**UV-C disinfection robot for hospital rooms**

**Who and why**
- Cleaning teams in public hospitals must disinfect empty rooms without standing in them.
- They need a mobile robot that carries germicidal lamps. An operator outside steers it by radio and camera.

**Disinfection**
- At least 500 W of lamps at 254 nm, shining all round.
- Goal: 99% of common bacteria killed in 30 s at 1 to 2.5 m.
- Light must also reach undersides of beds and tables from 400 mm up.
- 2.5 h per charge at a total draw of 700 W.

**Moving**
- At most 650 mm long, 650 mm wide and 1,700 mm high; under 70 kg.
- At least 0.4 m/s; climbs a 1:12 ramp and holds there without power.
- Can be pushed by hand when the battery is flat.
- Camera at least 1.3 m above the floor.
- Two people lift it into a van with straps, one at each end. Expect jolts of 2 g on the road.

**Safety**
- Lamps go out when a person comes within 3 m, even if the processor fails.
- Emergency stop at least 600 mm above the floor (IEC 60204-1).
- Stays upright under a 60 N push at 1.5 m, from any side.
- Brushing against furniture under its own power must not break a lamp.

**Surroundings and service**
- Indoors, wiped with disinfectant, never hosed. Outer surfaces live in UV-C.
- Charges from 230 V through an IEC 60320 C14 inlet.
- Lamps are changed with hand tools.

**Making and cost**
- Five a year.
- A middle-priced product: cost matters, but not ahead of safety.
- The maker is a small metal workshop. There is no budget for moulds or dies, and large assemblies come out about 1 mm off.

---

## What the room and the ramp ask

I size for the 70 kg limit.

- **Energy:** 700 W × 2.5 h = 1,750 Wh.
- **Ramp:** 70 × 9.81 × 0.083 = 57 N. With 14 N of rolling and 10 N for speeding up, that is 81 N, or 2.8 N·m at each of two 140 mm wheels.
- **Push:** 60 N × 1.5 m = 90 N·m.
- **Lift:** 687 N, so 343 N at each end.

## Layout: batteries low, drives behind them

| Choice | Taken | Weighed | Why it loses |
|---|---|---|---|
| Battery | two 12.8 V, 80 Ah lithium iron phosphate | lead-acid | half usable, so 3,500 Wh; about 100 kg at 35 Wh/kg |
| Drive wheels | at the rear, three castors in front | at mid-length | with castors at both ends of a rigid frame, the wheels lift off at the foot of a ramp; the batteries, 346 mm wide in a 358 mm frame, would also have to stand above the drives |
| Upright lamps | five in a ring round a mast | a row with a reflector | lights one side, so each room takes two passes |
| Body | welded tube frame with thin skins | self-supporting folded shell | the 355 mm door takes most of a 400 mm wall |

The batteries hold 2 × 12.8 × 80 = 2,048 Wh, enough for 2.9 h.

## Keeping a tall robot on its wheels

I estimate the centre of mass 155 mm ahead of the drive axle and 370 mm up. The assemblies add up to about 61 kg; to be safe I reckon with 55, at which a backward push lifts the castors at 55 × 9.81 × 0.155 = 84 N·m, less than the 90 asked. The axle can hardly go further back, because the right motor passes the rear rail by only 4 mm when its drive is lifted in.

So two anti-tip rollers sit 110 mm behind the axle, 11 mm off the floor. At 9.5 mm they would clear the foot of a 1:12 ramp by only 0.5 mm; here it is about 2. They land at 6 degrees, where the weight rights the robot with about 123 N·m, or 134 at 60 kg. Sideways, the nearest tipping edge is some 180 mm away: 97 N·m.

## Drives that spare their gearboxes

Each wheel has a 60 W, 3,000 rpm worm gearmotor at 45:1. At 50% efficiency it gives 0.19 × 45 × 0.5 = 4.3 N·m at 67 rpm, or 0.49 m/s. A worm of this efficiency may not lock, so a spring brake on the motor holds 0.15 × 45 = 6.8 N·m against the ramp's 2.0.

Mounted on the gearbox's own 10 mm shaft, a wheel would load the gearbox's bearings. Instead a 15 mm axle runs in a 6002 and a 6202 and meets the gearbox through a 12 N·m jaw coupling. When the robot tips back, each wheel takes 350 N. That acts 42 mm outside the outer bearing: 14.6 N·m, 44 MPa. One turned housing holds both bearings and the motor's pilot in a line, whatever the welds do.

For pushing by hand, a pedal on each gearbox frees its wheel. The pegs stand outside, to the rear of the door, and a switch in each gearbox opens the stop circuit while its pedal is down.

## Lamps, glass and light

Five 100 W lamps stand on an 87 mm radius. Their glass starts 721 mm up, so it can't light a bed from below. Two 30 W lamps lie along the side walls at 308 mm. The total is 560 W.

If three tenths of the uprights' power leaves as UV-C, 150 W spread over a 2.5 m sphere gives 1.9 W/m², or 5.7 mJ/cm² in 30 s.

Each upright lamp stands in a silicone seal, and its top is free in a 49 mm bore. A pin in the mast, not the glass, carries the top disc. That disc also shades camera and radio from the upright lamps' direct UV-C.

An 8 mm rod guards each side lamp, 14 mm from the quartz. A turning robot presses its middle on furniture with (4.3 / 0.07) × 0.44 / 0.15 = 180 N. The rod yields at about 200 N.

The side lamps would age the drive tyres, so a stainless mudguard stands over and ahead of each wheel. The outermost ray to the tyre's foot crosses its top 49 mm from the wall, and the lowest ray from the lamp's front end meets its front 55 mm up. The mudguard reaches 52 mm out and down to 50.

## Pieces for a workshop without dies

| Pieces | Material | Process | What it asks of the shape |
|---|---|---|---|
| Posts, rails | stainless 304 tube, 20 × 20 | sawn, drilled, TIG welded | square ends, vents |
| Floor, castor, clamp and bearing plates | stainless 304 | laser cut; bearing plates then drilled and tapped | flat outlines |
| Skins, mudguards, door, deck | stainless 304, 1 and 1.5 mm | laser cut, folded where needed, polished | slots and laps that take 1 mm of frame error |
| Tower plate | stainless 304, 4 mm | laser cut, gasket groove milled, polished | thick enough for a 2 mm groove |
| Battery tray and clamp, handle stubs, brackets | stainless 304 | laser cut, folded | plain bends |
| Shelf | aluminium 5052 | laser cut, folded | clinched nuts for bought units |
| Housings, wheel hubs, lamp collars | aluminium 6061 | turned | round, with holes drilled afterwards |
| Mast, guard rail, handles, side guards | stainless 304 tube and rod | sawn; handles and side guards bent, handle ends threaded M12 | bends of one and a half rod diameters: 18 mm for the 12 mm handles, 12 mm for the 8 mm side guards, until the lamp cages asked for below replace these |
| Axles | stainless 303 | turned, keyseats milled | steps falling away from one shoulder |
| Mast flange, disc hub | stainless 304 | turned | weldable |
| Lamp seals and cushions | silicone | lathe-cut from tube | round, with lips and cones turned in |
| Camera mount | ASA | printed | solid, with inserts |

Stainless stands UV-C and most disinfectants, though chlorine can pit it. The castors need more than the 1.5 mm floor. One castor can carry 300 N, 75 mm ahead of the nearest rail: 22.5 N·m. Over a 90 mm strip that is about 670 MPa in the floor alone and 94 MPa in the 4 mm castor plate laid on it.

## Lamps that go out without the processor

The stop button, the charger's inhibit contact and both pedal switches lie in one series circuit. It feeds the main contactor, the brakes and the lamp controls. Four presence sensors, their contacts also in series, open both the inverter's remote input and a separate lamp contactor. A 30 mA breaker protects the lamps' 230 V side.

Inverter, charger and fuses are bought; they share one shelf above the batteries with three boards made for the robot. Lamp leads run to a covered terminal block there. The radio and sensor leads climb inside the mast.

## Assembly and service

1. Weld the frame; fit the castors.
2. Build each drive on the bench, lift it into its fork from below and fix it with four M5.
3. Slide the batteries in from the front and clamp them; then slide in the loaded shelf.
4. Fit deck, tower plate and guard rail with six common M6 bolts. Wire the lamp sockets while the sides are open.
5. Spot weld the mudguards to the side skins. Fit skins, wheels, control panel, door and nose, then the lamps, top disc and camera.

To change an upright lamp, slacken two set screws, lift the disc 42 mm and turn it to park on its pin. A side lamp comes off from outside.

## Check against the brief

The lamp cages, the contact bumper and, if the buyer wants them, lamps at front and rear are still to be designed. The model that follows has none of them, and mustn't be released without cages and bumper.

| Target | Verdict |
|---|---|
| 650 × 650 × 1,700 mm | met: 553 × 572 × 1,519; bumper and lamp cages must keep within the limit |
| Under 70 kg | to be weighed with all changes in: adding up the assemblies gives about 61 kg, and bumper and lamp cages come on top |
| 500 W of lamps | met: 560 W |
| 99% kill in 30 s | not shown at 2.5 m: handbooks ask about 6.6 mJ/cm² for E. coli or S. aureus, against my 5.7. Dose and kill are to be tested there; unless the measured dose is higher, the lamps must give more UV-C |
| Undersides from 400 mm | met to left and right only; the robot must turn for the rest. Does the buyer accept that second pass? If not, front and rear need lamps too, and the body must become shorter: built like the side lamps, they would reach 86 mm beyond the nose and 36 beyond the rollers, and 553 + 86 + 36 = 675 mm |
| 2.5 h at 700 W | met: 2.9 h by rated capacity |
| 0.4 m/s | met: 0.49 m/s |
| 1:12 ramp, climb and hold | slope met: 4.3 N·m against 2.8, brake 6.8 against 2.0; foot of the ramp to be tested, since the anti-tip rollers clear it by only about 2 mm |
| Pushed by hand | met, with both pedals down |
| Camera at 1.3 m | met: lens at about 1.46 m |
| Lift with straps | met: if a handle's ends turn in the thin deck, it sees 343 N × 174 mm / 4 = 14.9 N·m. In its 12 mm rod that is 88 MPa against a yield of about 205, so a jerk may double the load; an 8 mm rod would see nearly 300 in a steady lift |
| 2 g jolts | to be tested, above all on lamps and batteries. The battery clamp alone would hold only the batteries' inner edges, so a 4 mm cross-shaped plate under it reaches over the outer ones. Each arm takes 153 N × 89 mm = 13.6 N·m, or 85 MPa; the clamp sees at most 102 MPa, with the whole load at its middle |
| Person within 3 m | to be tested; sensors rated 6 and 8 m |
| Stop at 600 mm | met: pressing face at 610 |
| 60 N push at 1.5 m | to be tested: by estimate it stays up, but at 55 kg sideways with only 97 N·m against 90. It must weigh at least 60 kg: 60 × 9.81 × 0.18 = 106 N·m. The assemblies add up to about 61; if the scales show less than 60, ballast low under its centre of mass makes up the rest |
| Lamps survive furniture | missed: the guard's middle only just holds at rated torque, 180 N against 200, but 335 N at peak bends it, nearer the axle the drives press harder, and a thin edge can pass above or below the rod. Each side lamp needs a cage of stiffer rods with crossbars, too close for an edge to reach the quartz, and worked out for the drives' peak along its whole length. The upright lamps need one too, since a table top higher than the guard rail meets their quartz first. All cages must unscrew for a lamp change, and will shade some light |
| C14 inlet, hand tools | met |
| Wiping | to be tested; the body is open underneath. Does the buyer wipe with chlorine? Then the outer steel must become 316L, and all bare aluminium outside, from the camera post and lamp collars to the wheel rims, stainless too |
| Surfaces in UV-C | open: the stop button's nylon head faces the upright lamps and needs a metal one instead. Other plastics and rubbers outside need proof from their makers, or a shade |
| Cost | not costed; bought parts and workshop hours must be priced before release |

Weak spots, of which I accept only the scant room under the handles:

- There are 13 mm under the handles, room for a strap but not for fingers.
- Only the operator stops the robot at an obstacle. It needs a contact bumper that cuts the drives without the processor, its travel matched to the stopping distance by test. Front and rear share the 97 mm of length still free, so the robot may have to reverse more slowly.

design.py (build123d, millimetres) builds the pieces and their assembly, and ends with product, the parts list, where each made piece names the folder of its shop programs. Its other words: bodies: what moves as one, the first standing still; joins: how the copies of a body hold; joints: a tree, each at 0 in the pose drawn; after: joints that move first; holds_by: the pair that keeps a setting, or hand, or load; stops: copies that meet at the end of a range; rolls: how it runs on the floor; cables: drawn only; order: each copy with the way it comes from, and how far; show: about six seconds of the product at work; along: threaded on before the wire is fixed; yearly: how many are made in a year; spec: the ratings, loads, sizes and flows of such a product; drives: what moves each axis. Part 1 of 4:

FILE: design.py
"""UV-C disinfection robot: a stainless box on two driven wheels and three castors, with five upright and two side lamps."""

import math

from build123d import *


UP, DOWN, LEFT, RIGHT, FRONT, REAR = (0, 0, 1), (0, 0, -1), (-1, 0, 0), (1, 0, 0), (0, -1, 0), (0, 1, 0)
SIDES = (-1, 1)
STANDING = (Align.CENTER, Align.CENTER, Align.MIN)
HANGING = (Align.CENTER, Align.CENTER, Align.MAX)
PITCH = {3: 0.5, 4: 0.7, 5: 0.8, 6: 1, 8: 1.25, 10: 1.5, 12: 1.75}  # ISO metric coarse
CLEAR = {3: 3.4, 4: 4.5, 5: 5.5, 6: 6.6, 8: 9, 10: 11}  # ISO 273 medium
CLINCH_HOLE, STANDOFF_HOLE = 5.4, 4.2

# Body
HALF_W, HALF_L = 200, 225
SKIRT_Z, DECK_Z = 65, 565
SKIN, DECK_T = 1, 1.5
FRAME_TOP = DECK_Z - DECK_T
SKIN_H = FRAME_TOP - SKIRT_Z
SIDE_FLANGE = 20
NOSE_DEPTH, NOSE_FLAT, NOSE_ROOT = 52, 49, 185
SKIN_SCREW_X = 192
SCREW_SLOT, COVERED_HOLE = 6.5, 7.5  # these leave the welded frame 1 either way under the skins
SKIN_END, TRIM_END = 221, 206  # a corner trim laps each side panel's rear edge
AXLE_NOTCH = 70  # a key reaches the drive's screws through it, behind the wheel
HANDLE_D, HANDLE_SPAN, HANDLE_H, HANDLE_R, HANDLE_Y = 12, 174, 19, 18, 208
HANDLE_LEG, HANDLE_THREAD = 20, 18  # below the deck's face
HANDLE_NUT = (18, 10.8, 3.7)  # across its flats, height, and the insert's height
STUB_T, STUB_W, STUB_LEN, STUB_HOLE = 2, 32, 40, 14  # the channels that carry the handles
DECK_WINDOW, DECK_BRIDGE = (270, 149), 22

# Frame
TUBE, TUBE_R = 20, 2
POST_WALL, RAIL_WALL, FLOOR_RAIL_WALL = 1.5, 1.2, 2
RIVET_NUT = {4: (6, 7, 7), 6: (9, 10, 11)}  # by thread: body, small countersunk head, length as set
POST_X, POST_Y = HALF_W - SKIN - TUBE / 2, HALF_L - SKIN - TUBE / 2
INNER_X, INNER_Y = POST_X - TUBE / 2, POST_Y - TUBE / 2
POST_LEN = 495
FRAME_Z = FRAME_TOP - POST_LEN
FLOOR_T = 1.5
FLOOR_Z = FRAME_Z - FLOOR_T
VENT_D = 3
EARTH_POST_Z = 470
NOSE_SCREW_Z = [FRAME_Z + POST_LEN / 2 + e * 194 for e in SIDES]
BATTERY_RAIL_Y = (-160, 70)
WELD_NUT_FLATS, WELD_NUT_H, WELD_NUT_HOLE, WELD_NUT_PILOT_H = 11, 5, 8, 0.75  # DIN 929 M6, whose pilot centres it in the floor plate
SILL_END = BATTERY_RAIL_Y[1] + TUBE / 2
SHELF_Z = 380
BAY_X, BAY_AHEAD = (40, 112), (53, 38)  # the drives rise through the floor: where motor's and housing's openings begin, and how far they reach ahead of the axle

# Drive
AXLE_Y, AXLE_Z = 150, 70
BEARING_PLATE_T, PLATE_REACH, PLATE_TOP, PLATE_DROP = 5, 36, 42, 20  # the last three from the axle
MOTOR_X = 98
MOTOR_BOLT, MOTOR_SHAFT, MOTOR_SHAFT_LEN, WORM_OFFSET = 44, 10, 24, 20
GEARBOX, GEARBOX_W, MOTOR_END, MOTOR_TOP = 60, 44, 135, 180
LEVER_DROP, LEVER_W, LEVER_T, LEVER_GAP, LEVER_PIN, LEVER_SWING = 15, 14, 5, 0.05, 10, 25
LEVER_SCREWS, PEG_AT = (40, 62), (96, 20)  # from the lever's pivot: the pedal's screws, and its peg, which stands free behind the door
PEDAL_T, PEDAL_W, PEDAL_CRANK, PEG_D, PEG_LEN, PEG_TAP = 5, 16, 78, 18, 40, 14
PEDAL_X = MOTOR_X - GEARBOX_W - LEVER_GAP - LEVER_T - PEDAL_T / 2
COUPLING_X, COUPLING_D, COUPLING_LEN, CLAMP_SCREW_X, KEY_HOLE = 106, 30, 32, 111.5, 10
BORE = 15
FLOATING, FIXED = dict(d=32, w=9, race=20.4), dict(d=35, w=11, race=21.4)  # bearings 6002 and 6202
END_PLAY, SHOULDER_D, SHOULDER_LEN = 0.2, 19, 21
HOUSING_D, HOUSING_FLANGE_D, HOUSING_FLANGE_T, HOUSING_LEN = 44, 72, 5, INNER_X - MOTOR_X
HOUSING_SCREWS = [(i * 27.5, j * 11) for i in SIDES for j in SIDES]
SEAT_Z = HOUSING_FLANGE_T - END_PLAY - FIXED["w"]
COVER_T, COVER_BORE = 2, 30
AXLE_X, COUPLING_SEAT, COUPLING_SEAT_LEN = 124, 12, 16
PRESS, SLIP = 0.012, 0.02
FIXED_X = INNER_X + SEAT_Z
FLOATING_X, SPACER_X, SPACER_D = FIXED_X - SHOULDER_LEN - FLOATING["w"], FIXED_X + FIXED["w"], 21
HUB_X, HUB_D, HUB_LEN, HUB_FLANGE_D, HUB_FLANGE_T, HUB_PCD = 203, 28, 30, 56, 8, 42
AXLE_LEN, SPACER_LEN = HUB_X + HUB_LEN - 0.5 - AXLE_X, HUB_X - SPACER_X
AXLE_TAP, AXLE_DRILL = 17, 21
COUPLING_KEY = dict(w=4, length=12, z=8, d=COUPLING_SEAT, depth=2.5)  # DIN 6885 A 4 x 4 x 12
WHEEL_KEY = dict(w=5, length=20, z=94, d=BORE, depth=3)  # DIN 6885 A 5 x 5 x 20
HUB_KEYWAY = 9.8

# Wheels and castors
WHEEL_X, WHEEL_W, RIM_D, WHEEL_WEB, TREAD_RIBS = 220, 30, 112, 4, 44
WHEEL_D = 2 * AXLE_Z
HUB_FACE = WHEEL_X - WHEEL_WEB / 2 - HUB_X
CASTORS = [(-160, -202), (160, -202)]
MIDDLE_CASTOR = (0, -225)
CASTOR_D, CASTOR_W, TRAIL = 50, 24, 20
CASTOR_PLATE_T, CASTOR_STEM = 4, 20
ROLLER_Y, ROLLER_D, ROLLER_W, ROLLER_LIFT = 260, 30, 14, 11  # anti-tip rollers, which meet the floor at a tilt of 6 degrees
ROLLER_COLLAR, ROLLER_JOURNAL, ROLLER_STUD, TAIL_R = 2, 10, 18, 11
ROLLER_Z = ROLLER_LIFT + ROLLER_D / 2
MUDGUARD_Y, MUDGUARD_Z, MUDGUARD_W, MUDGUARD_FLANGE = (68, 204), (50, 150), 52, 15  # shades a drive tyre from the side lamp

# Batteries, BCI group 24
BATTERY_W, BATTERY_L, BATTERY_H, BATTERY_GAP, BATTERY_Y, POLE_Y, POLE_H = 168, 260, 211, 10, -50, 95, 11
BATTERY_X = (BATTERY_W + BATTERY_GAP) / 2
TRAY_T, TRAY_H, TRAY_PLAY = 1, 18, 0.5
DIVIDER, TRAY_WINDOW = (200, 120), (140, 200)
TRAY_Z = FRAME_Z + TUBE
BATTERY_TOP = TRAY_Z + TRAY_T + BATTERY_H
CLAMP_T, CLAMP_W, CLAMP_H, CLAMP_LEN, ROD_LEN = 1.5, 42, 15, 256, 255
CLAMP_PLATE_T, CLAMP_ARMS = 4, (344, 60)

# Electrics shelf
SHELF_T, SHELF_HALF, SHELF_FLANGE, SHELF_SCREW_X = 2, 175, 20, 150
SHELF_TOP = SHELF_Z + SHELF_T
FOOT_T = 3
UNITS = {  # where each stands, and its screws
    "Inverter": ((-10, -128), [(i * 133, j * 50) for i in SIDES for j in SIDES]),
    "Charger": ((-15, -8), [(i * 83, j * 25) for i in SIDES for j in SIDES]),
    "Terminal block": ((-143, -8), [(0, j * 34) for j in SIDES]),
    "Contactor": ((130, -8), [(0, j * 29) for j in SIDES]),
    "Main fuse": ((125, 72), [(i * 34, 0) for i in SIDES]),
    "Fuse block": ((0, 72), [(i * 44, 0) for i in SIDES]),
    "Lamp contactor": ((-128, 98), [(i * 30, 0) for i in SIDES]),
}
UNIT_SCREWS = [(x + u, y + v) for (x, y), holes in UNITS.values() for u, v in holes]
BREAKER_Y, BREAKER_SIZE, BREAKER_SCREW_X = 158, (50, 74, 90), 33  # hangs under the shelf and faces the door
BREAKER_SCREWS = [(s * BREAKER_SCREW_X, BREAKER_Y) for s in SIDES]
SHELF_GROMMETS, GROMMET_HOLE = [(-75, 72), (68, 72), (-82, 150), (82, 150)], 20
EARTH_STUD = (-135, 66)
STANDOFF_H, BOARD_T, BOARD_R, BOARD_MARGIN, BOARD_HOLE = 10, 1.6, 2, 5, 3.2
BOARD_Z = SHELF_Z + STANDOFF_H
CONTROLLER_SIZE, CONTROLLER_AT = (130, 100), (0, 150)
DRIVER_SIZE, DRIVERS_AT = (64, 70), [(-134, 156), (134, 156)]
CONTROLLER_PLUGS = {"supply": (-46, -42), "mast": (2, -44), "presence": (21, -44), "inverter": (42, -44), "stop": (59, -22), "contactor": (-58, -22),
                    "left driver": (-59, 24), "right driver": (59, 24), "left motor": (-59, 0), "right motor": (59, 0), "fan": (-40, 44), "lamp contactor": (14, -31)}
DRIVER_PLUGS = {"supply": (-13, 19), "motor": (0, -9), "signal": (0, 30)}

# Rear panel and door
PANEL_Z, PANEL_FLANGE, PANEL_SCREW_Z, CONTROLS_Z = 456, 15, (475, 545), 505
BUFFER_D, BUFFER_LEN, BUFFER_Z = 15, 30, 510  # meet a wall before switch, inlet and lock do
INLET_X, SWITCH_X, BUTTON_HOLE = -148, -85, 22.4  # IEC 60947-5-1, 22 mm
SWITCH_BODY, SWITCH_STUD, SWITCH_DEPTH = 32, 12, 47
STOP_AT, STOP_H, BUTTON_DEPTH = (146, 203), 45, 42  # on the deck, its head over the 600 of IEC 60204-1
BUTTON_NOTCH = (3.2, 13)  # its keyway: width, and reach from the centre
INLET_CUT, INLET_SCREWS = (27.6, 19.6), 40  # IEC 60320 C14
FAN, FAN_T, FAN_BOLT, SLOT_W = 80, 25, 71.5, 5
DOOR_HALF, DOOR_TOP, DOOR_FLANGE, DOOR_FLANGE_Z = 177.5, PANEL_Z - 2, 15, (92, 356)
DOOR_Z = 86  # it laps the rear floor rail, and swings over the pedals
HINGE_X, HINGE_T, HINGE_SIZE, HINGE_HOLE, HINGE_Z = HALF_W - SIDE_FLANGE, 3, 40, 12, (140, 410)
HINGE_SCREW_Z = [z + e * HINGE_HOLE for z in HINGE_Z for e in SIDES]
RIB_T, RIB_HALF, RIB_W, RIB_FLANGE, RIB_STUD_X, DOOR_SLOT_Z = 1.5, 175, 42, 15, 100, 210
LOCK_X, LOCK_Z, LOCK_D, LOCK_FLATS, LOCK_SQUARE = -150, 230, 19, 16, 6
CAM_T, CAM_W, CAM_REACH = 3, 18, 40

# Tower
TOWER_PLATE = 360
TOWER_T = 4
TOWER_Z = DECK_Z + TOWER_T
GASKET_PATH, GASKET_W, GASKET_T, GROOVE_W, GROOVE_DEPTH = (286, 336, 10), 5, 3, 6, 2  # round the deck's windows, squeezed by a third as the plate seats
BONDED_SEAL, BONDED_T = {4: (7, 4.1), 5: (9, 5.7), 6: (11, 6.7)}, 1  # under each screw that pierces the top: outside and bore, by thread
LAMP_R, LAMP_D, LAMP_CAP_D, LAMP_LEN, LAMP_BASE, LAMP_CAP = 87, 48, 48.5, 730, 140, 16
LAMPS = [(LAMP_R * math.sin(math.radians(72 * k)), -LAMP_R * math.cos(math.radians(72 * k))) for k in range(5)]
COLLAR_D, COLLAR_H, COLLAR_BORE = 65, 27, 59
COLLAR_FLOOR, COLLAR_SCREWS, LEAD_HOLE = 9, 40, 22
DRAIN_D, DRAIN_Z = 4, 3  # empties the well round the socket to the rear, 10 under the socket's mouth
COLLAR_HOLES = [(x + s * COLLAR_SCREWS / 2, y) for x, y in LAMPS for s in SIDES]
CUSHION_D, CUSHION_WALL, CUSHION_H = 60, 5, 20  # in its collar the bore closes to 49, and leaves the lamp free
CUSHION_MOUTH, LAMP_CAP_R = (2.5, 5), 5  # lead-ins: width and depth of the cone, and the cap's radius
LIP_D, LIP_H, LIP_ROOF = 47, 2, 2.5  # the lower ring's lip hugs the lamp's base, and its roof sheds over the collar
LAMP_SEAM = (22, 3.5, 1)  # round the base: below its top, height and depth
SOCKET_D, SOCKET_FLATS, SOCKET_FLANGE, SOCKET_LEN, SOCKET_BORE = 12, 11, (18, 11), 12, 12.5  # M12 panel socket
SOCKET_NUT_H, ELBOW_D, ELBOW_LEN, ELBOW_OUTLET = 3, 16, 13, (8.5, 14)  # the outlet's place along the elbow, and its height
PLUG_D, PLUG_FLAT, PLUG_KEY, PLUG_IN = 8, 3, 5, 12  # the flat runs along its tip only
CORD, GROOVE_LEN = 1.5, 2  # the socket's two O-rings
FACE_SEAL_R, FACE_GROOVE, PLUG_SEAL_R, PLUG_GROOVE, PLUG_SEAL_DROP = 7.25, 1.15, 4.6, 1.2, 2.8
PAD_D, PAD_T = 58.5, 3
LAMP_Z = TOWER_Z + COLLAR_FLOOR + PAD_T
MAST_D, MAST_WALL, MAST_TOP = 32, 1.5, 1420
MAST_SEAT = MAST_D + 0.2
FLANGE_D, FLANGE_H, NECK_D, NECK_H = 72, 23, 37, 4
FLANGE_BOLT, FLANGE_TAP, FLANGE_DRILL, MAST_LEAD_HOLE = 36, 11, 14, 12
POST_SCREW_Z = 1407
MAST_PORT_Z, MAST_PORT_D, GROMMET_BORE = 1380, 12, 8  # at the back, above the lifted disc
DISC_D, DISC_TOP, DISC_H, DISC_T, RIM_T = 256, 1326, 30, 1.5, 1.5
DISC_Z = DISC_TOP - DISC_T
DISC_HUB_D, DISC_HUB_H = 46, 60
DISC_SPIGOT, SET_SCREW_DROP, SET_SCREW_ANGLES = 38, 48, (18, 162)
PIN_D, PIN_LEN, HUB_SLOT_LEN, SLOT_MOUTH = 5, 40, 42, 2  # the pin sets the disc's height and angle; lifted and turned, the hub parks on it
HUB_SLOT = 5.7  # slides over the free end of a spring pin ISO 8752, which stands wider than its hole
PIN_Z = DISC_Z - DISC_HUB_H + HUB_SLOT_LEN - PIN_D / 2
SENSOR_D, SENSOR_H, SENSOR_AT = 22, 13, (-25, -60)
# Three more sensors look out and down from under the disc's rim, each midway between two lamps
LOW_SENSOR_D, LOW_SENSOR_H, LOW_SENSOR_R, LOW_SENSOR_Z, LOW_SENSOR_ANGLES = 18, 14, 106.5, 1292, (0, 144, 216)  # the angles run from the rear
ANGLE_T, ANGLE_W, ANGLE_FOOT, ANGLE_SCREWS = 2, 20, 22, [(s * 5, -16) for s in SIDES]  # their brackets
DISC_PORT_R, DISC_PORT_D, DISC_PORT_BORE, LEAD_RING_R = 113, 10, 6, 123.5  # their leads come through the disc, and run inside its rim

# Camera and radio
POST_H, POST_FLAT_Y, POST_FLAT_Z, POST_HOLE_Z = 98, -12, 62, (70, 80)
POST_SPIGOT_D, POST_SPIGOT_H, POST_TAP, POST_DRILL = 28.6, 30, 11, 14
TILT_Y, TILT_Z, TILT = -66, 1498, 30
CAMERA_W, CAMERA_H, CAMERA_D, CAMERA_DROP, LUG_W = 68, 62, 26, 8, 8
MOUNT_W, MOUNT_L, MOUNT_T, EAR_T, MOUNT_SCREWS = 32, 30, 8, 5, 16
MOUNT_TOP = TILT_Z + CAMERA_DROP + MOUNT_T
BRACKET_T, BRACKET_W = 3, 20
RADIO_AT, RADIO_SIZE, RADIO_FOOT, RADIO_SEAM = (14, -74), (52, 76, 25), 3, 10
ANTENNA_Y, ANTENNA_Z, ANTENNA_STUB, ANTENNA_LEN, ANTENNA_LEAN = -104, 1339, 20, 113, 3
RADIO_SCREWS, RADIO_PLUG_Z = [(-16, 30), (16, 30)], 1338

# Guard rail
RAIL_D, RAIL_HALF, RAIL_Z = 10, 171, 877
RAIL_FOOT_T, RAIL_FOOT_W, RAIL_BOLT_X = 4, 16, 155
RAIL_BOLT_HOLE = 8  # in the deck
BOLT_SEAL = (12, 6.5, 5.5)  # a sponge ring in the tower plate's hole, squeezed by over a quarter between deck and foot
RAIL_Y = (-RAIL_HALF, 0, RAIL_HALF)
RAIL_BOLTS = [(s * RAIL_BOLT_X, y) for s in SIDES for y in RAIL_Y]
RAIL_POST_LEN = RAIL_Z - RAIL_D / 2 - TOWER_Z - RAIL_FOOT_T

# Side lamps
SIDE_LAMP_X, SIDE_LAMP_Z, SIDE_LAMP_D, SIDE_CAP_D, SIDE_GLASS, SIDE_CAP = 242, 308, 44, 45, 300, 22
STAND_OFF = SIDE_LAMP_X - HALF_W
SADDLE_Y, SADDLE_R, SADDLE_T = 160, 29, 20
STRAP_T, STRAP_HALF, STRAP_SCREW = 1.5, 52, 42
STRAP_R = SADDLE_R - 0.5  # the strap squeezes its saddle
CRADLE_T, CRADLE_H = 17, 56.6
CRADLE_SINK = 9  # ISO 10642 M4, its head flush with the seat
CRADLE_WAIST = STAND_OFF - SADDLE_R
SIDE_LEAD_Y, SIDE_LEAD_HOLE = -180, 20
GUARD_D, GUARD_X, GUARD_Y, GUARD_R, BOSS_D, BOSS_LEN = 8, 282, 197, 12, 14, 36
BOSS_SOCKET, BOSS_PLAY, BOSS_TAP, BOSS_SCREW = 20, 0.2, 12, 26  # the guard plugs into its bosses; a set screw from below holds each leg
LAMP_PLATE_T, LAMP_PLATE_W, LAMP_PLATE_ROOT = 4, 54, 36
LAMP_PLATE_X = HALF_W - SKIN - LAMP_PLATE_T


def at(x, y, z, up=UP, along=None):
    """A place: the piece's z points up, and its x along."""
    return Location(Plane((x, y, z), x_dir=along or (REAR if up[0] else RIGHT), z_dir=up))


def on_axle(side, x, u=0, v=0):
    """A place on a wheel's axis, with z outward and y up; u and v lie across it."""
    return at(side * x, AXLE_Y, AXLE_Z, (side, 0, 0), (0, side, 0)) * Location((u, v, 0))


def ring_of(pcd, count=4):
    return [(pcd / 2 * math.cos(2 * math.pi * k / count), pcd / 2 * math.sin(2 * math.pi * k / count)) for k in range(count)]


def turned(angle, x, y):
    """A point of the plan, turned about the mast."""
    c, s = math.cos(math.radians(angle)), math.sin(math.radians(angle))
    return c * x - s * y, s * x + c * y


def square_of(pitch):
    return [(i * pitch / 2, j * pitch / 2) for i in SIDES for j in SIDES]


def board_holes(size):
    return [(i * (size[0] / 2 - BOARD_MARGIN), j * (size[1] / 2 - BOARD_MARGIN)) for i in SIDES for j in SIDES]


BOARD_SCREWS = [(x + u, y + v) for size, (x, y) in [(CONTROLLER_SIZE, CONTROLLER_AT), *((DRIVER_SIZE, p) for p in DRIVERS_AT)] for u, v in board_holes(size)]

SENSOR_BRACKET_SCREWS = [turned(a, u, LOW_SENSOR_R + v) for a in LOW_SENSOR_ANGLES for u, v in ANGLE_SCREWS]


# Sketches that several pieces use


def half_section(*corners):
    """What is revolved about Z, from its (radius, z) corners."""
    with BuildSketch(Plane.XZ) as section:
        with BuildLine():
            Polyline(*corners, close=True)
        make_face()
    return section.sketch


def folded(corners, t):
    """The section of a folded sheet. The metal lies left of the corners' path; each bend has an inner radius of t."""
    points = [Vector(p) for p in corners]
    ways = [(b - a).normalized() for a, b in zip(points, points[1:])]
    lefts = [Vector(-w.Y, w.X) for w in ways]
    other = [p + (a + b) * (t / (1 + a.dot(b))) for p, a, b in zip(points, [lefts[0], *lefts], [*lefts, lefts[-1]])]
    with BuildSketch() as section:
        with BuildLine():
            Polyline(*points, *reversed(other), close=True)
        make_face()
        for near, far, a, b in zip(points[1:], other[1:], ways, ways[1:]):
            for corner, r in zip((near, far), (2 * t, t) if a.cross(b).Z > 0 else (t, 2 * t)):
                fillet(section.vertices().sort_by_distance(corner)[0], r)
    return section.sketch


def outline(corners, r=0):
    with BuildSketch() as face:
        with BuildLine():
            Polyline(*corners, close=True)
        make_face()
        if r:
            fillet(face.vertices(), r)
    return face.sketch.faces()[0] if face.sketch.faces()[0].normal_at().Z > 0 else -face.sketch.faces()[0]


def mirrored(half):
    """The corners of a symmetric outline, from those of its right half."""
    return [*half, *((-x, y) for x, y in reversed(half))]


def double_d(d, flats):
    with BuildSketch() as section:
        Circle(d / 2)
        Rectangle(flats, 2 * d, mode=Mode.INTERSECT)
    return section.sketch


def socket_hole():
    return double_d(SOCKET_D + 0.3, SOCKET_FLATS + 0.3)


def button_hole():
    with BuildSketch() as section:
        Circle(BUTTON_HOLE / 2)
        Rectangle(*BUTTON_NOTCH, align=(Align.CENTER, Align.MIN))
    return section.sketch


def plug_section(play):
    """The room for a lamp's plug, keyed by one flat."""
    r, flat = PLUG_D / 2 + play, PLUG_FLAT + play
    x = math.sqrt(r * r - flat * flat)
    with BuildSketch() as section:
        with BuildLine():
            ThreePointArc((-x, flat), (0, -r), (x, flat))
            Line((x, flat), (-x, flat))
        make_face()
    return section.sketch


def gasket_band(width):
    w, length, r = GASKET_PATH
    with BuildSketch() as section:
        RectangleRounded(w + width, length + width, r + width / 2)
        RectangleRounded(w - width, length - width, r - width / 2, mode=Mode.SUBTRACT)
    return section.sketch


def box_section(wall):
    with BuildSketch() as section:
        RectangleRounded(TUBE, TUBE, TUBE_R)
        offset(amount=-wall, mode=Mode.SUBTRACT) if wall < TUBE_R else Rectangle(TUBE - 2 * wall, TUBE - 2 * wall, mode=Mode.SUBTRACT)
    return section.sketch


def tapped_hole(d, thread, drilled):
    """The room of a blind tapped hole below z = 0, with the drill's point."""
    core = (d - PITCH[d]) / 2
    with BuildPart() as hole:
        revolve(half_section((0, 0), (d / 2, 0), (d / 2, -thread), (core, -thread), (core, -drilled), (0, -drilled - core * math.tan(math.radians(31)))))
    return hole.part


def bent_rod(corners, d, r):
    with BuildPart() as rod:
        with BuildLine() as path:
            FilletPolyline(*corners, radius=r)
        with BuildSketch(Plane(corners[0], z_dir=Vector(corners[1]) - Vector(corners[0]))):
            Circle(d / 2)
        sweep(path=path.wire())
    return rod.part


def ring(outer, inner, height):
    with BuildPart() as part:
        Cylinder(outer / 2, height, align=STANDING)
        Hole(inner / 2)
    return part.part


# Frame: stainless 304, TIG welded


def rivet_nut_seat(thread, wall):
    """Its countersunk hole, as CounterSinkHole takes it."""
    body, head, _ = RIVET_NUT[thread]
    return body / 2, head / 2, wall + 1, 90


def post_holes(side, heights):
    """(x, z) of the rivet nuts in a rear post: for hinges or trim, control panel and buffer."""
    return [*((side * (SKIN_SCREW_X - POST_X), z) for z in (*heights, *PANEL_SCREW_Z)), (0, BUFFER_Z)]


FRONT_POST_HOLES = [(SKIN_SCREW_X - POST_X, z) for z in NOSE_SCREW_Z]
LOCK_POST_HOLES, HINGE_POST_HOLES = post_holes(-1, NOSE_SCREW_Z[:1]), post_holes(1, HINGE_SCREW_Z)


def post(face, holes):
    """A corner post with holes for rivet nuts in the wall that looks to the front (-1) or the rear (1)."""
    with BuildPart() as part:
        extrude(box_section(POST_WALL), POST_LEN)
        with Locations(*[at(x, face * TUBE / 2, z - FRAME_Z, (0, face, 0)) for x, z in holes]):
            CounterSinkHole(*rivet_nut_seat(4, POST_WALL))
    return part.part


def make_front_post():
    return post(-1, FRONT_POST_HOLES)


def make_lock_post():
    return post(1, LOCK_POST_HOLES)


def make_hinge_post():
    return post(1, HINGE_POST_HOLES)


def rail(length, wall, through=(), top=()):
    """A rail along Z about its middle, with (z, d) holes through both walls or the one at +Y."""
    with BuildPart() as part:
        extrude(box_section(wall), length / 2, both=True)
        for holes, depth in ((through, TUBE), (top, wall + 1)):
            for z, d in holes:
                with Locations(at(0, TUBE / 2, z, REAR)):
                    Hole(d / 2, depth)
    return part.part


def make_top_rail():
    return rail(2 * INNER_Y, RAIL_WALL, top=[(0, VENT_D)])


def make_sill():
    return rail(INNER_Y + SILL_END, RAIL_WALL)


def make_deck_rail():
    with BuildPart() as part:
        add(rail(2 * INNER_X, RAIL_WALL, through=[(0, MAST_LEAD_HOLE)]))
        with Locations(*[at(0, TUBE / 2, s * RAIL_BOLT_X, REAR) for s in SIDES]):
            CounterSinkHole(*rivet_nut_seat(6, RAIL_WALL))
    return part.part


STUB_Y = RAIL_HALF + TUBE / 2


def make_handle_stub():
    """Reaches from a deck rail under a handle's leg, so that the frame takes the lift; z runs down from the deck."""
    x, depth = STUB_W / 2, TUBE - TUBE_R
    with BuildPart() as part:
        extrude(Plane.XZ * folded([(-x, depth), (-x, 0), (x, 0), (x, depth)], STUB_T), STUB_LEN, dir=REAR)
        with Locations((0, HANDLE_Y - STUB_Y)):
            Hole(STUB_HOLE / 2)
    return part.part


def make_floor_rail():
    return rail(2 * INNER_X, FLOOR_RAIL_WALL, through=[(0, CLEAR[6])])


def make_shelf_rail():
    with BuildPart() as part:
        add(rail(2 * INNER_X, RAIL_WALL))
        with Locations(*[at(0, TUBE / 2, s * SHELF_SCREW_X, REAR) for s in SIDES]):
            CounterSinkHole(*rivet_nut_seat(4, RAIL_WALL))
    return part.part


def make_floor_plate():
    x, y = HALF_W - SKIN - 1, HALF_L - SKIN - 1
    bay = [(x, BAY_AHEAD[1]), (BAY_X[1], BAY_AHEAD[1]), (BAY_X[1], BAY_AHEAD[0]), (BAY_X[0], BAY_AHEAD[0])]
    with BuildPart() as part:
        extrude(outline(mirrored([(NOSE_FLAT, 3 - HALF_L - NOSE_DEPTH), (HALF_W - SIDE_FLANGE - 2, -y), (x, -y), *((u, AXLE_Y - v) for u, v in bay),
                                  (BAY_X[0], INNER_Y), (x, INNER_Y), (x, y)]), 2), FLOOR_T)
        with BuildSketch():  # the batteries and their tray cover this window
            with Locations((0, sum(BATTERY_RAIL_Y) / 2)):
                RectangleRounded(2 * INNER_X - 10, BATTERY_RAIL_Y[1] - BATTERY_RAIL_Y[0] - TUBE - 10, 15)
        extrude(amount=FLOOR_T, mode=Mode.SUBTRACT)
        with Locations(*CASTORS, MIDDLE_CASTOR):
            Hole(CLEAR[10] / 2)
        with Locations(*[(0, y) for y in BATTERY_RAIL_Y]):
            Hole(WELD_NUT_HOLE / 2)
    return part.part


def make_castor_plate():
    front, tongue, rear = CASTORS[0][1] - 18, MIDDLE_CASTOR[1] - 20, BATTERY_RAIL_Y[0] - TUBE / 2
    with BuildPart() as part:
        extrude(outline(mirrored([(20, tongue), (45, front), (INNER_X, front), (INNER_X, rear)]), 3), CASTOR_PLATE_T)
        with Locations(*CASTORS, MIDDLE_CASTOR):
            Hole(CLEAR[10] / 2)
    return part.part


def make_bearing_plate():
    """A fork between two floor rails, which takes the bearing housing from below. Its tail bears under the rear rail and carries an anti-tip roller.

    The origin is on the axle, x points to the rear.
    """
    front, rear, floor, slot = SILL_END - AXLE_Y, INNER_Y - AXLE_Y, FRAME_Z - AXLE_Z, HOUSING_D + 0.4
    under, u, v = floor - FLOOR_T, ROLLER_Y - AXLE_Y, ROLLER_Z - AXLE_Z
    tail = [(u - TAIL_R / 2, v - TAIL_R), (u + TAIL_R, v - TAIL_R), (u + TAIL_R, v + TAIL_R / 2), (rear + TUBE, under), (rear, under)]
    with BuildPart() as part:
        with BuildSketch():
            add(outline([(front, floor), (-PLATE_REACH, floor), (-PLATE_REACH, -PLATE_DROP), (PLATE_REACH, -PLATE_DROP), *tail,
                         (rear, floor + TUBE), (PLATE_REACH, PLATE_TOP), (-PLATE_REACH, PLATE_TOP), (front + 6, floor + TUBE), (front, floor + TUBE)]))
            fillet(vertices().sort_by_distance((u, v))[3:], 2.5)
            fillet(vertices().sort_by_distance((u, v))[:3], TAIL_R - 1)
            with Locations((rear, under)):  # clears the floor plate's edge
                Circle(3, mode=Mode.SUBTRACT)
            Circle(slot / 2, mode=Mode.SUBTRACT)
            Rectangle(slot, PLATE_DROP, align=(Align.CENTER, Align.MAX), mode=Mode.SUBTRACT)
            chamfer(vertices().sort_by_distance((0, -PLATE_DROP))[:2], 2)
        extrude(amount=BEARING_PLATE_T / 2, both=True)
        with Locations(*HOUSING_SCREWS):
            Hole(2.5)
        with Locations((u, v)):
            Hole(CLEAR[8] / 2)
    return part.part


def make_lamp_plate():
    """Backs the skin at a side lamp's cradle, strap and guard, and carries its socket; x runs from the post inward."""
    with BuildPart() as part:
        with BuildSketch():
            half = [(0, -LAMP_PLATE_ROOT / 2), (LAMP_PLATE_W - SADDLE_T, -STRAP_HALF), (LAMP_PLATE_W, -STRAP_HALF)]
            add(outline([*half, *((x, -y) for x, y in reversed(half))], 3))
            with Locations((INNER_Y - GUARD_Y, 0)):
                Circle(CLEAR[6] / 2, mode=Mode.SUBTRACT)
            with Locations((INNER_Y + SIDE_LEAD_Y, 0)):
                add(socket_hole(), mode=Mode.SUBTRACT)
        extrude(amount=LAMP_PLATE_T)
        with Locations(*[(INNER_Y - SADDLE_Y, e * STRAP_SCREW) for e in (-1, 0, 1)]):
            Hole(2)
    return part.part


def make_battery_tray():
    x, y = BATTERY_X + BATTERY_W / 2 + TRAY_PLAY + TRAY_T, BATTERY_L / 2 + TRAY_PLAY + TRAY_T
    with BuildPart() as part:
        extrude(Plane.XZ * folded([(-x, TRAY_H), (-x, 0), (x, 0), (x, TRAY_H)], TRAY_T), y - 4 * TRAY_T, both=True)
        extrude(Plane.YZ * folded([(-y, TRAY_H), (-y, 0), (y, 0), (y, TRAY_H)], TRAY_T), x - 4 * TRAY_T, both=True)
        with BuildSketch():
            with Locations(*[(s * BATTERY_X, sum(BATTERY_RAIL_Y) / 2 - BATTERY_Y) for s in SIDES]):
                RectangleRounded(*TRAY_WINDOW, 10)
        extrude(amount=TRAY_T, mode=Mode.SUBTRACT)
        with Locations(*[(0, y - BATTERY_Y) for y in BATTERY_RAIL_Y]):
            Hole(CLEAR[6] / 2)
    return part.part


def make_battery_divider():
    """Stands between the batteries and keeps room for the clamp's rods."""
    with BuildPart() as part:
        with BuildSketch():
            RectangleRounded(*DIVIDER, 5, align=(Align.CENTER, Align.MIN))
        extrude(amount=BATTERY_GAP)
    return part.part


def make_battery_clamp():
    x = CLAMP_W / 2
    with BuildPart() as part:
        extrude(Plane.XZ * folded([(-x, CLAMP_H), (-x, 0), (x, 0), (x, CLAMP_H)], CLAMP_T), CLAMP_LEN / 2, both=True)
        with Locations(*[(0, e * (BATTERY_RAIL_Y[1] - BATTERY_RAIL_Y[0]) / 2) for e in SIDES]):
            Hole(CLEAR[6] / 2)
    return part.part


def make_clamp_plate():
    """A cross under the clamp, whose arms reach over the batteries' outer edges."""
    with BuildPart() as part:
        with BuildSketch():
            RectangleRounded(CLAMP_W, CLAMP_LEN, 3)
            RectangleRounded(*CLAMP_ARMS, 5)
        extrude(amount=CLAMP_PLATE_T)
        with Locations(*[(0, e * (BATTERY_RAIL_Y[1] - BATTERY_RAIL_Y[0]) / 2) for e in SIDES]):
            Hole(CLEAR[6] / 2)
    return part.part


def make_shelf():
    x = SHELF_HALF
    with BuildPart() as part:
        extrude(Plane.XZ * folded([(x, SHELF_T - SHELF_FLANGE), (x, SHELF_T), (-x, SHELF_T), (-x, SHELF_T - SHELF_FLANGE)], SHELF_T), INNER_Y - 4, both=True)
        with BuildSketch():
            RectangleRounded(2 * (x - 4 * SHELF_T), 2 * (HALF_L - SKIN - 1), 3)
        extrude(amount=SHELF_T)
        with BuildSketch():
            with GridLocations(2 * SHELF_SCREW_X, 2 * POST_Y, 2, 2):
                SlotOverall(SCREW_SLOT, CLEAR[4], rotation=90)
        extrude(amount=SHELF_T, mode=Mode.SUBTRACT)
        for spots, d in ((UNIT_SCREWS + BREAKER_SCREWS, CLINCH_HOLE), (BOARD_SCREWS, STANDOFF_HOLE), (SHELF_GROMMETS, GROMMET_HOLE), ([EARTH_STUD], 4)):
            with Locations(*spots):
                Hole(d / 2)
    return part.part


# Drive


def housing_profiles():
    """Outside and inside of the bearing housing as (radius, z), from the outer flange's seat. One bore takes the motor's pilot and the floating bearing."""
    top, end, r, flange, seat, bore = HOUSING_FLANGE_T, -HOUSING_LEN, HOUSING_D / 2, HOUSING_FLANGE_D / 2, FIXED["d"] / 2, FLOATING["d"] / 2
    rim = lambda z: [(flange - 0.5, z + top), (flange, z + top - 0.5), (flange, z + 0.5), (flange - 0.5, z)]
    return ([*rim(0), (r, 0), (r, end + top), *rim(end)],
            [(seat + 0.5, top), (seat, top - 0.5), (seat, SEAT_Z), (bore + 0.3, SEAT_Z), (bore, SEAT_Z - 0.5), (bore, end + 0.5), (bore + 0.5, end)])


def make_bearing_housing():
    outside, inside = housing_profiles()
    with BuildPart() as part:
        revolve(half_section(*outside, *reversed(inside)))
        with Locations(*square_of(MOTOR_BOLT)):  # the motor's screws; the key reaches them through the outer flange
            Hole(CLEAR[5] / 2)
        with Locations(*[(u, v, HOUSING_FLANGE_T) for u, v in HOUSING_SCREWS]):
            Hole(CLEAR[5] / 2, 2 * HOUSING_FLANGE_T)
        with Locations(at(0, HOUSING_D / 2, CLAMP_SCREW_X - INNER_X, REAR)):  # for the coupling's clamp screw
            Hole(KEY_HOLE / 2, HOUSING_D / 4)
    return part.part


def spacer_profiles():
    """The axle's end screw draws hub, spacer and the fixed bearing's inner ring against the shoulder."""
    r, bore, lead = SPACER_D / 2, (BORE + 0.1) / 2, 0.3
    return [(r - lead, SPACER_LEN), (r, SPACER_LEN - lead), (r, 0)], [(bore, SPACER_LEN), (bore, lead), (bore + lead, 0)]


def make_bearing_spacer():
    outside, inside = spacer_profiles()
    with BuildPart() as part:
        revolve(half_section(*outside, *reversed(inside)))
    return part.part


def make_bearing_cover():
    with BuildPart() as part:
        Cylinder(HOUSING_FLANGE_D / 2, COVER_T, align=STANDING)
        Hole(COVER_BORE / 2)
        with Locations(*HOUSING_SCREWS):
            Hole(CLEAR[5] / 2)
    return part.part


def axle_profile():
    """(radius, z) from the coupling's end: coupling seat, a bearing seat k6 on each side of the shoulder, hub seat."""
    small, journal, big, seat = (COUPLING_SEAT - SLIP) / 2, (BORE + PRESS) / 2, SHOULDER_D / 2, (BORE - SLIP) / 2
    step, outer, edge = COUPLING_SEAT_LEN, FIXED_X - AXLE_X, SPACER_X - AXLE_X
    inner = outer - SHOULDER_LEN
    return [(small - 0.5, 0), (small, 0.5), (small, step), (journal - 0.5, step), (journal, step + 1), (journal, inner), (big, inner),
            (big, outer), (journal, outer), (journal, edge - 0.5), (seat, edge), (seat, AXLE_LEN - 0.5), (seat - 0.5, AXLE_LEN)]


def make_axle():
    with BuildPart() as part:
        revolve(half_section((0, 0), *axle_profile(), (0, AXLE_LEN)))
        for key in (COUPLING_KEY, WHEEL_KEY):
            with BuildSketch(Plane((key["d"] / 2 - key["depth"], 0, key["z"]), x_dir=UP, z_dir=RIGHT)):
                SlotOverall(key["length"], key["w"])
            extrude(amount=key["w"], mode=Mode.SUBTRACT)
        with Locations((0, 0, AXLE_LEN)):
            add(tapped_hole(6, AXLE_TAP, AXLE_DRILL), mode=Mode.SUBTRACT)
    return part.part


def hub_profiles():
    r, pilot, flange, bore, back = HUB_D / 2, (HUB_D - 0.1) / 2, HUB_FLANGE_D / 2, BORE / 2, HUB_FACE - HUB_FLANGE_T
    return ([(pilot - 0.5, HUB_LEN), (pilot, HUB_LEN - 0.5), (pilot, HUB_FACE), (flange - 0.5, HUB_FACE), (flange, HUB_FACE - 0.5), (flange, back + 0.5), (flange - 0.5, back),
             (r, back), (r, 0.5), (r - 0.5, 0)], [(bore, HUB_LEN), (bore, 0.5), (bore + 0.5, 0)])


def make_wheel_hub():
    outside, inside = hub_profiles()
    with BuildPart() as part:
        revolve(half_section(*outside, *reversed(inside)))
        Box(HUB_KEYWAY, WHEEL_KEY["w"], HUB_LEN, align=(Align.MIN, Align.CENTER, Align.MIN), mode=Mode.SUBTRACT)
        with Locations(*ring_of(HUB_PCD)):
            Hole(2.5)
    return part.part


def make_freewheel_pedal():
    """Passes under the rear rail, and rises behind it to its peg. The origin is on the lever's pivot, x points to the rear"""
    (u, v), half, eye = PEG_AT, PEDAL_W / 2, PEG_D / 2
    root = LEVER_SCREWS[0] - half
    with BuildPart() as part:
        extrude(outline([(root, -half), (PEDAL_CRANK, -half), (u + eye, v - eye / 2), (u + eye, v + eye), (u - eye, v + eye), (PEDAL_CRANK, half), (root, half)], 6), PEDAL_T / 2, both=True)
        with Locations(*[(x, 0) for x in LEVER_SCREWS]):
            Hole(CLEAR[5] / 2)
        with Locations(PEG_AT):
            Hole(CLEAR[6] / 2)
    return part.part


# Skin


def side_panel(side):
    """Hooks round the front post only, so that the frame's length doesn't matter to it."""
    x, y, lip = side * HALF_W, HALF_L, side * (HALF_W - SIDE_FLANGE)
    with BuildPart() as part:
        extrude(folded([(lip, -y), (x, -y), (x, SKIN_END)][::side], SKIN), SKIN_H, dir=UP)
        with BuildSketch(Plane.YZ.offset(x)):
            with Locations((AXLE_Y, AXLE_Z - SKIRT_Z)):
                Circle(AXLE_NOTCH / 2)
                Rectangle(AXLE_NOTCH, AXLE_NOTCH, align=(Align.CENTER, Align.MAX))
            with Locations((0, SIDE_LAMP_Z - SKIRT_Z)):
                with GridLocations(2 * SADDLE_Y, STRAP_SCREW, 2, 3):
                    Circle(COVERED_HOLE / 2)
                with GridLocations(2 * GUARD_Y, 0, 2, 1):
                    Circle(COVERED_HOLE / 2)
                with Locations((SIDE_LEAD_Y, 0)):
                    Circle(SIDE_LEAD_HOLE / 2)
        extrude(amount=SKIN, both=True, mode=Mode.SUBTRACT)
        with Locations(*[at(side * SKIN_SCREW_X, -y, z - SKIRT_Z, FRONT) for z in NOSE_SCREW_Z]):
            Hole(CLEAR[5] / 2, 2 * SKIN)
    return part.part


def make_left_panel():
    return side_panel(-1)


def make_right_panel():
    return side_panel(1)


def mudguard(side):
    """Stands over and ahead of a drive tyre; its flange is spot welded to the side panel."""
    (front, rear), (low, top), wall = MUDGUARD_Y, MUDGUARD_Z, side * HALF_W
    start, edge = front + 4 * SKIN, side * (HALF_W + MUDGUARD_W)
    with BuildPart() as part:
        extrude(Plane.XZ.offset(-(start + rear) / 2) * folded([(wall, top + MUDGUARD_FLANGE), (wall, top), (edge, top)][::side], SKIN), (rear - start) / 2, both=True)
        extrude(Plane.YZ.offset(wall + side * (MUDGUARD_W / 2 + 2 * SKIN)) * folded([(rear, top + SKIN), (front, top + SKIN), (front, low)], SKIN), MUDGUARD_W / 2 - 2 * SKIN, both=True)
    return part.part


def make_left_mudguard():
    return mudguard(-1)


def make_right_mudguard():
    return mudguard(1)


def corner_trim(side, holes):
    x = side * (HALF_W + SKIN)
    with BuildPart() as part:
        extrude(folded([(x, TRIM_END), (x, HALF_L), (side * (HALF_W - SIDE_FLANGE), HALF_L)][::side], SKIN), SKIN_H, dir=UP)
        with Locations(*[at(side * POST_X + u, HALF_L, z - SKIRT_Z, REAR) for u, z in holes]):
            Hole(CLEAR[5] / 2, 2 * SKIN)
    return part.part


def make_left_trim():
    return corner_trim(-1, LOCK_POST_HOLES)


def make_right_trim():
    return corner_trim(1, HINGE_POST_HOLES)


def make_nose():
    x, y, tip = HALF_W - SKIN, -SKIN, -SKIN - NOSE_DEPTH
    with BuildPart() as part:
        extrude(folded([(-x, y), (-NOSE_ROOT, y), (-NOSE_FLAT, tip), (NOSE_FLAT, tip), (NOSE_ROOT, y), (x, y)], SKIN), SKIN_H, dir=UP)
        with BuildSketch(Plane.XZ):
            with Locations(*[(s * SKIN_SCREW_X, z - SKIRT_Z) for s in SIDES for z in NOSE_SCREW_Z]):
                SlotOverall(SCREW_SLOT, CLEAR[4])
        extrude(amount=2 * SKIN, mode=Mode.SUBTRACT)
    return part.part


def make_deck():
    y = HALF_L + SKIN
    with BuildPart() as part:
        extrude(outline(mirrored([(NOSE_FLAT, -y - NOSE_DEPTH), (NOSE_ROOT, -y), (HALF_W, -y), (HALF_W, y)]), 2), DECK_T)
        with BuildSketch():  # for the sockets and screw heads under the tower plate, and the stop button
            with GridLocations(0, DECK_WINDOW[1] + DECK_BRIDGE, 1, 2):
                RectangleRounded(*DECK_WINDOW, 10)
            with Locations(STOP_AT):
                add(button_hole(), rotation=180)
        extrude(amount=DECK_T, mode=Mode.SUBTRACT)
        Hole(MAST_LEAD_HOLE / 2)
        with Locations(*RAIL_BOLTS):
            Hole(RAIL_BOLT_HOLE / 2)
        with GridLocations(HANDLE_SPAN, 2 * HANDLE_Y, 2, 2):
            Hole(HANDLE_D / 2 + 0.15)
    return part.part


def make_handle():
    x = HANDLE_SPAN / 2
    return bent_rod([(-x, 0, -HANDLE_LEG), (-x, 0, HANDLE_H), (x, 0, HANDLE_H), (x, 0, -HANDLE_LEG)], HANDLE_D, HANDLE_R)


def make_control_panel():
    """Carries the mains inlet, main switch and fan"""
    height, level = FRAME_TOP - PANEL_Z, CONTROLS_Z - PANEL_Z
    with BuildPart() as part:
        extrude(Plane.YZ * folded([(-PANEL_FLANGE, 0), (SKIN, 0), (SKIN, height)], SKIN), DOOR_HALF - 2, both=True)
        with BuildSketch(Plane.XZ):
            with Locations((0, height)):
                RectangleRounded(2 * (HALF_W - SKIN), height - 4 * SKIN, 2, align=(Align.CENTER, Align.MAX))
        extrude(amount=-SKIN)
        with BuildSketch(Plane.XZ):
            with Locations(*[(s * SKIN_SCREW_X, z - PANEL_Z) for s in SIDES for z in PANEL_SCREW_Z]):
                SlotOverall(SCREW_SLOT, CLEAR[4])
            with Locations(*[(s * POST_X, BUFFER_Z - PANEL_Z) for s in SIDES]):
                Circle(COVERED_HOLE / 2)
            with Locations(*[(u, level + v) for u, v in square_of(FAN_BOLT)]):
                Circle(CLEAR[4] / 2)
            with Locations((SWITCH_X, level)):
                add(button_hole())
            with Locations((INLET_X, level)):
                RectangleRounded(*INLET_CUT, 1)
                with GridLocations(INLET_SCREWS, 0, 2, 1):
                    Circle(CLEAR[3] / 2)
            for v in range(-32, 33, 8):
                with Locations((0, level + v)):
                    SlotOverall(round(2 * math.sqrt((FAN / 2 - 2) ** 2 - v * v)), SLOT_W)
        extrude(amount=-SKIN, mode=Mode.SUBTRACT)
    return part.part


def make_door():
    """The service door with its air slots"""
    x, (low, high) = DOOR_HALF, DOOR_FLANGE_Z
    with BuildPart() as part:
        extrude(Plane.XY.offset(low - DOOR_Z) * folded([(x, SKIN - DOOR_FLANGE), (x, SKIN), (-x, SKIN), (-x, SKIN - DOOR_FLANGE)], SKIN), high - low, dir=UP)
        with BuildSketch(Plane.XZ):
            RectangleRounded(2 * (x - 3 * SKIN), DOOR_TOP - DOOR_Z, 2, align=(Align.CENTER, Align.MIN))
        extrude(amount=-SKIN)
        with BuildSketch(Plane.XZ):
            with Locations(*[(HINGE_X - HINGE_HOLE, z - DOOR_Z) for z in HINGE_SCREW_Z]):
                Circle(CLEAR[4] / 2)
            with Locations((LOCK_X, LOCK_Z - DOOR_Z)):
                add(double_d(LOCK_D + 0.3, LOCK_FLATS + 0.3))
            with Locations((0, DOOR_SLOT_Z - DOOR_Z)):
                with GridLocations(80, 12, 3, 5):
                    SlotOverall(66, SLOT_W)
        extrude(amount=-SKIN, mode=Mode.SUBTRACT)
    return part.part


def make_door_rib():
    """Spot welded across the door behind a hinge; the origin is level with the hinge's middle"""
    low = HINGE_SIZE / 2 - RIB_W
    with BuildPart() as part:
        extrude(Plane.YZ * folded([(-RIB_FLANGE, low), (0, low), (0, HINGE_SIZE / 2)], RIB_T), RIB_HALF, both=True)
        with Locations(*[at(HINGE_X - HINGE_HOLE, 0, e * HINGE_HOLE, REAR) for e in SIDES]):
            Hole(CLEAR[4] / 2, 2 * RIB_T)
    return part.part


def make_lock_cam():
    with BuildPart() as part:
        with BuildSketch():
            with Locations((CAM_REACH / 2 - CAM_W / 4, 0)):
                SlotCenterToCenter(CAM_REACH - CAM_W / 2, CAM_W)
            Rectangle(LOCK_SQUARE + 0.2, LOCK_SQUARE + 0.2, mode=Mode.SUBTRACT)
        extrude(amount=CAM_T)
    return part.part

# Tower


def make_tower_plate():
    with BuildPart() as part:
        with BuildSketch():
            RectangleRounded(TOWER_PLATE, TOWER_PLATE, 3)
            with PolarLocations(LAMP_R, len(LAMPS), -90):
                add(socket_hole(), rotation=90, mode=Mode.SUBTRACT)
        extrude(amount=TOWER_T)
        extrude(gasket_band(GROOVE_W), GROOVE_DEPTH, mode=Mode.SUBTRACT)
        for spots, d in ((RAIL_BOLTS, BOLT_SEAL[0]), (COLLAR_HOLES, CLEAR[4]), (square_of(FLANGE_BOLT), CLEAR[5]), ([(0, 0)], MAST_LEAD_HOLE)):
            with Locations(*spots):
                Hole(d / 2)
    return part.part


def make_tower_gasket():
    """Closed-cell foam with an adhesive back"""
    with BuildPart() as part:
        extrude(gasket_band(GASKET_W), GASKET_T)
    return part.part


def collar_profiles():
    r, bore = COLLAR_D / 2, COLLAR_BORE / 2
    return ([(r - 0.5, COLLAR_H), (r, COLLAR_H - 0.5), (r, 0.5), (r - 0.5, 0)],
            [(bore + 0.8, COLLAR_H), (bore, COLLAR_H - 0.8), (bore, COLLAR_FLOOR), (LEAD_HOLE / 2, COLLAR_FLOOR), (LEAD_HOLE / 2, 0)])


def make_lamp_collar():
    outside, inside = collar_profiles()
    with BuildPart() as part:
        revolve(half_section(*outside, *reversed(inside)))
        with GridLocations(COLLAR_SCREWS, 0, 2, 1):
            Hole(2)
        with Locations(at(0, COLLAR_D / 2, DRAIN_Z, REAR)):
            Hole(DRAIN_D / 2, COLLAR_D / 2)
    return part.part


def cushion_profile():
    bore, (wider, deep) = CUSHION_D / 2 - CUSHION_WALL, CUSHION_MOUTH
    return [(bore + wider, CUSHION_H), (bore, CUSHION_H - deep), (bore, 0)]


def make_lamp_cushion():
    with BuildPart() as part:
        revolve(half_section(*cushion_profile(), (CUSHION_D / 2, 0), (CUSHION_D / 2, CUSHION_H)))
    return part.part


def seal_profiles():
    """Roof and bore of the lower ring, as (radius, z) from its top."""
    r, lip, bore, throat = CUSHION_D / 2, LIP_D / 2, CUSHION_D / 2 - CUSHION_WALL, CUSHION_H - LIP_H
    return [(lip + 1, CUSHION_H), (r, CUSHION_H - LIP_ROOF)], [(lip, CUSHION_H), (lip, throat), (bore, throat - LIP_H), (bore, 0)]


def make_lamp_seal():
    roof, bore = seal_profiles()
    with BuildPart() as part:
        revolve(half_section(*roof, (CUSHION_D / 2, 0), *reversed(bore)))
    return part.part


def make_lamp_pad():
    return ring(PAD_D, LEAD_HOLE, PAD_T)


def flange_profiles():
    r, neck, bore, top = FLANGE_D / 2, NECK_D / 2, MAST_SEAT / 2, FLANGE_H + NECK_H
    return [(neck, top), (neck, FLANGE_H), (r - 1, FLANGE_H), (r, FLANGE_H - 1), (r, 0.5), (r - 0.5, 0)], [(bore + 0.5, top), (bore, top - 0.5), (bore, 0)]


def make_mast_flange():
    outside, inside = flange_profiles()
    with BuildPart() as part:
        revolve(half_section(*outside, *reversed(inside)))
        with Locations(*[at(x, y, 0, DOWN) for x, y in square_of(FLANGE_BOLT)]):
            add(tapped_hole(5, FLANGE_TAP, FLANGE_DRILL), mode=Mode.SUBTRACT)
    return part.part


def make_mast():
    with BuildPart() as part:
        add(ring(MAST_D, MAST_D - 2 * MAST_WALL, MAST_TOP - TOWER_Z))
        with Locations(at(0, MAST_D / 2, MAST_PORT_Z - TOWER_Z, REAR)):
            Hole(MAST_PORT_D / 2, 5)
        with Locations(at(0, -MAST_D / 2, POST_SCREW_Z - TOWER_Z, FRONT)):
            Hole(CLEAR[5] / 2, 5)
        with Locations(at(0, 0, PIN_Z - TOWER_Z, REAR)):
            Hole(PIN_D / 2)
    return part.part


def make_disc_plate():
    with BuildPart() as part:
        Cylinder(DISC_D / 2, DISC_T, align=STANDING)
        Hole(DISC_SPIGOT / 2 + 0.15)
        with Locations(*COLLAR_HOLES):
            Hole(CLEAR[4] / 2)
        with Locations(*[(RADIO_AT[0] + u, RADIO_AT[1] + v) for u, v in RADIO_SCREWS], SENSOR_AT, *SENSOR_BRACKET_SCREWS):
            Hole(CLEAR[3] / 2)
        with Locations((0, DISC_PORT_R)):
            Hole(DISC_PORT_D / 2)
    return part.part


def make_sensor_bracket():
    """Hangs under the disc and shields its sensor from the lamps. The origin is on the disc's underside, y points outward"""
    drop = DISC_Z - LOW_SENSOR_Z
    with BuildPart() as part:
        extrude(Plane.YZ * folded([(0, -drop - ANGLE_W / 2), (0, 0), (-ANGLE_FOOT, 0)], ANGLE_T), ANGLE_W / 2, both=True)
        with Locations(*ANGLE_SCREWS):
            Hole(1.5, 2 * ANGLE_T)
        with Locations(at(0, 0, -drop, REAR)):
            Hole(CLEAR[3] / 2, 2 * ANGLE_T)
    return part.part


def make_disc_rim():
    return ring(DISC_D, DISC_D - 2 * RIM_T, DISC_H - DISC_T)


def disc_hub_profiles():
    r, spigot, bore = DISC_HUB_D / 2, DISC_SPIGOT / 2, MAST_SEAT / 2
    return ([(spigot - 0.3, DISC_T), (spigot, DISC_T - 0.3), (spigot, 0), (r, 0), (r, 1 - DISC_HUB_H), (r - 1, -DISC_HUB_H)],
            [(bore, DISC_T), (bore, 1 - DISC_HUB_H), (bore + 1, -DISC_HUB_H)])


def radial(angle, r, z):
    way = (math.cos(math.radians(angle)), math.sin(math.radians(angle)), 0)
    return at(r * way[0], r * way[1], z, way, UP)


def make_disc_hub():
    outside, inside = disc_hub_profiles()
    with BuildPart() as part:
        revolve(half_section(*outside, *reversed(inside)))
        with Locations(*[radial(a, DISC_HUB_D / 2, -SET_SCREW_DROP) for a in SET_SCREW_ANGLES]):
            Hole(3, 10)
        with BuildSketch(Plane.XZ):
            with Locations((0, -DISC_HUB_H)):
                SlotOverall(2 * HUB_SLOT_LEN, HUB_SLOT, rotation=90)
                RegularPolygon(HUB_SLOT / 2 + SLOT_MOUTH, 4)
        extrude(amount=-DISC_HUB_D, mode=Mode.SUBTRACT)
    return part.part


def camera_post_profile():
    r, spigot = MAST_D / 2, POST_SPIGOT_D / 2
    return [(spigot - 1, -POST_SPIGOT_H), (spigot, 1 - POST_SPIGOT_H), (spigot, 0), (r - 0.5, 0), (r, 0.5), (r, POST_H - 1), (r - 1, POST_H)]


def make_camera_post():
    with BuildPart() as part:
        revolve(half_section((0, -POST_SPIGOT_H), *camera_post_profile(), (0, POST_H)))
        with Locations((0, POST_FLAT_Y, POST_FLAT_Z)):
            Box(MAST_D, MAST_D, POST_H, align=(Align.CENTER, Align.MAX, Align.MIN), mode=Mode.SUBTRACT)
        with Locations(*[at(0, POST_FLAT_Y, z, FRONT) for z in POST_HOLE_Z]):
            add(tapped_hole(4, POST_TAP, POST_DRILL), mode=Mode.SUBTRACT)
        with Locations(at(0, -POST_SPIGOT_D / 2, POST_SCREW_Z - MAST_TOP, FRONT)):
            add(tapped_hole(5, POST_TAP, POST_DRILL), mode=Mode.SUBTRACT)
    return part.part


def make_camera_bracket():
    """The origin lies on the post's flat, level with the mount's top."""
    reach, drop = TILT_Y - POST_FLAT_Y, MAST_TOP - MOUNT_TOP
    with BuildPart() as part:
        extrude(Plane.YZ * folded([(0, drop + POST_FLAT_Z + 1), (0, BRACKET_T), (reach - MOUNT_L / 2, BRACKET_T)], BRACKET_T), BRACKET_W / 2, both=True)
        with Locations(*[at(0, 0, drop + z, FRONT) for z in POST_HOLE_Z]):
            Hole(CLEAR[4] / 2, 2 * BRACKET_T)
        with Locations(*[(0, reach + e * MOUNT_SCREWS / 2) for e in SIDES]):
            Hole(CLEAR[3] / 2, 2 * BRACKET_T)
    return part.part


def make_camera_mount():
    """Two ears that the tilt screw squeezes on the camera's lug; the camera's top meets their flanks at the ends of its tilt."""
    tip, y = -CAMERA_DROP / math.cos(math.radians(TILT)), MOUNT_L / 2 - 1
    with BuildPart() as part:
        with BuildSketch(Plane.XY.offset(CAMERA_DROP)):
            RectangleRounded(MOUNT_W, MOUNT_L, 4)
        extrude(amount=MOUNT_T)
        with BuildSketch(Plane.YZ.offset(LUG_W / 2), Plane.YZ.offset(-LUG_W / 2 - EAR_T)) as ear:
            Polygon((0, tip), (y, tip + y * math.tan(math.radians(TILT))), (y, CAMERA_DROP), (-y, CAMERA_DROP), (-y, tip + y * math.tan(math.radians(TILT))), align=None)
            fillet(ear.vertices().sort_by(Axis.Y)[0], 11)
            Circle(CLEAR[4] / 2, mode=Mode.SUBTRACT)
        extrude(amount=EAR_T)
        with Locations(*[(0, e * MOUNT_SCREWS / 2, CAMERA_DROP + MOUNT_T) for e in SIDES]):
            Hole(2, 5.5)  # for M3 heat-set inserts
    return part.part
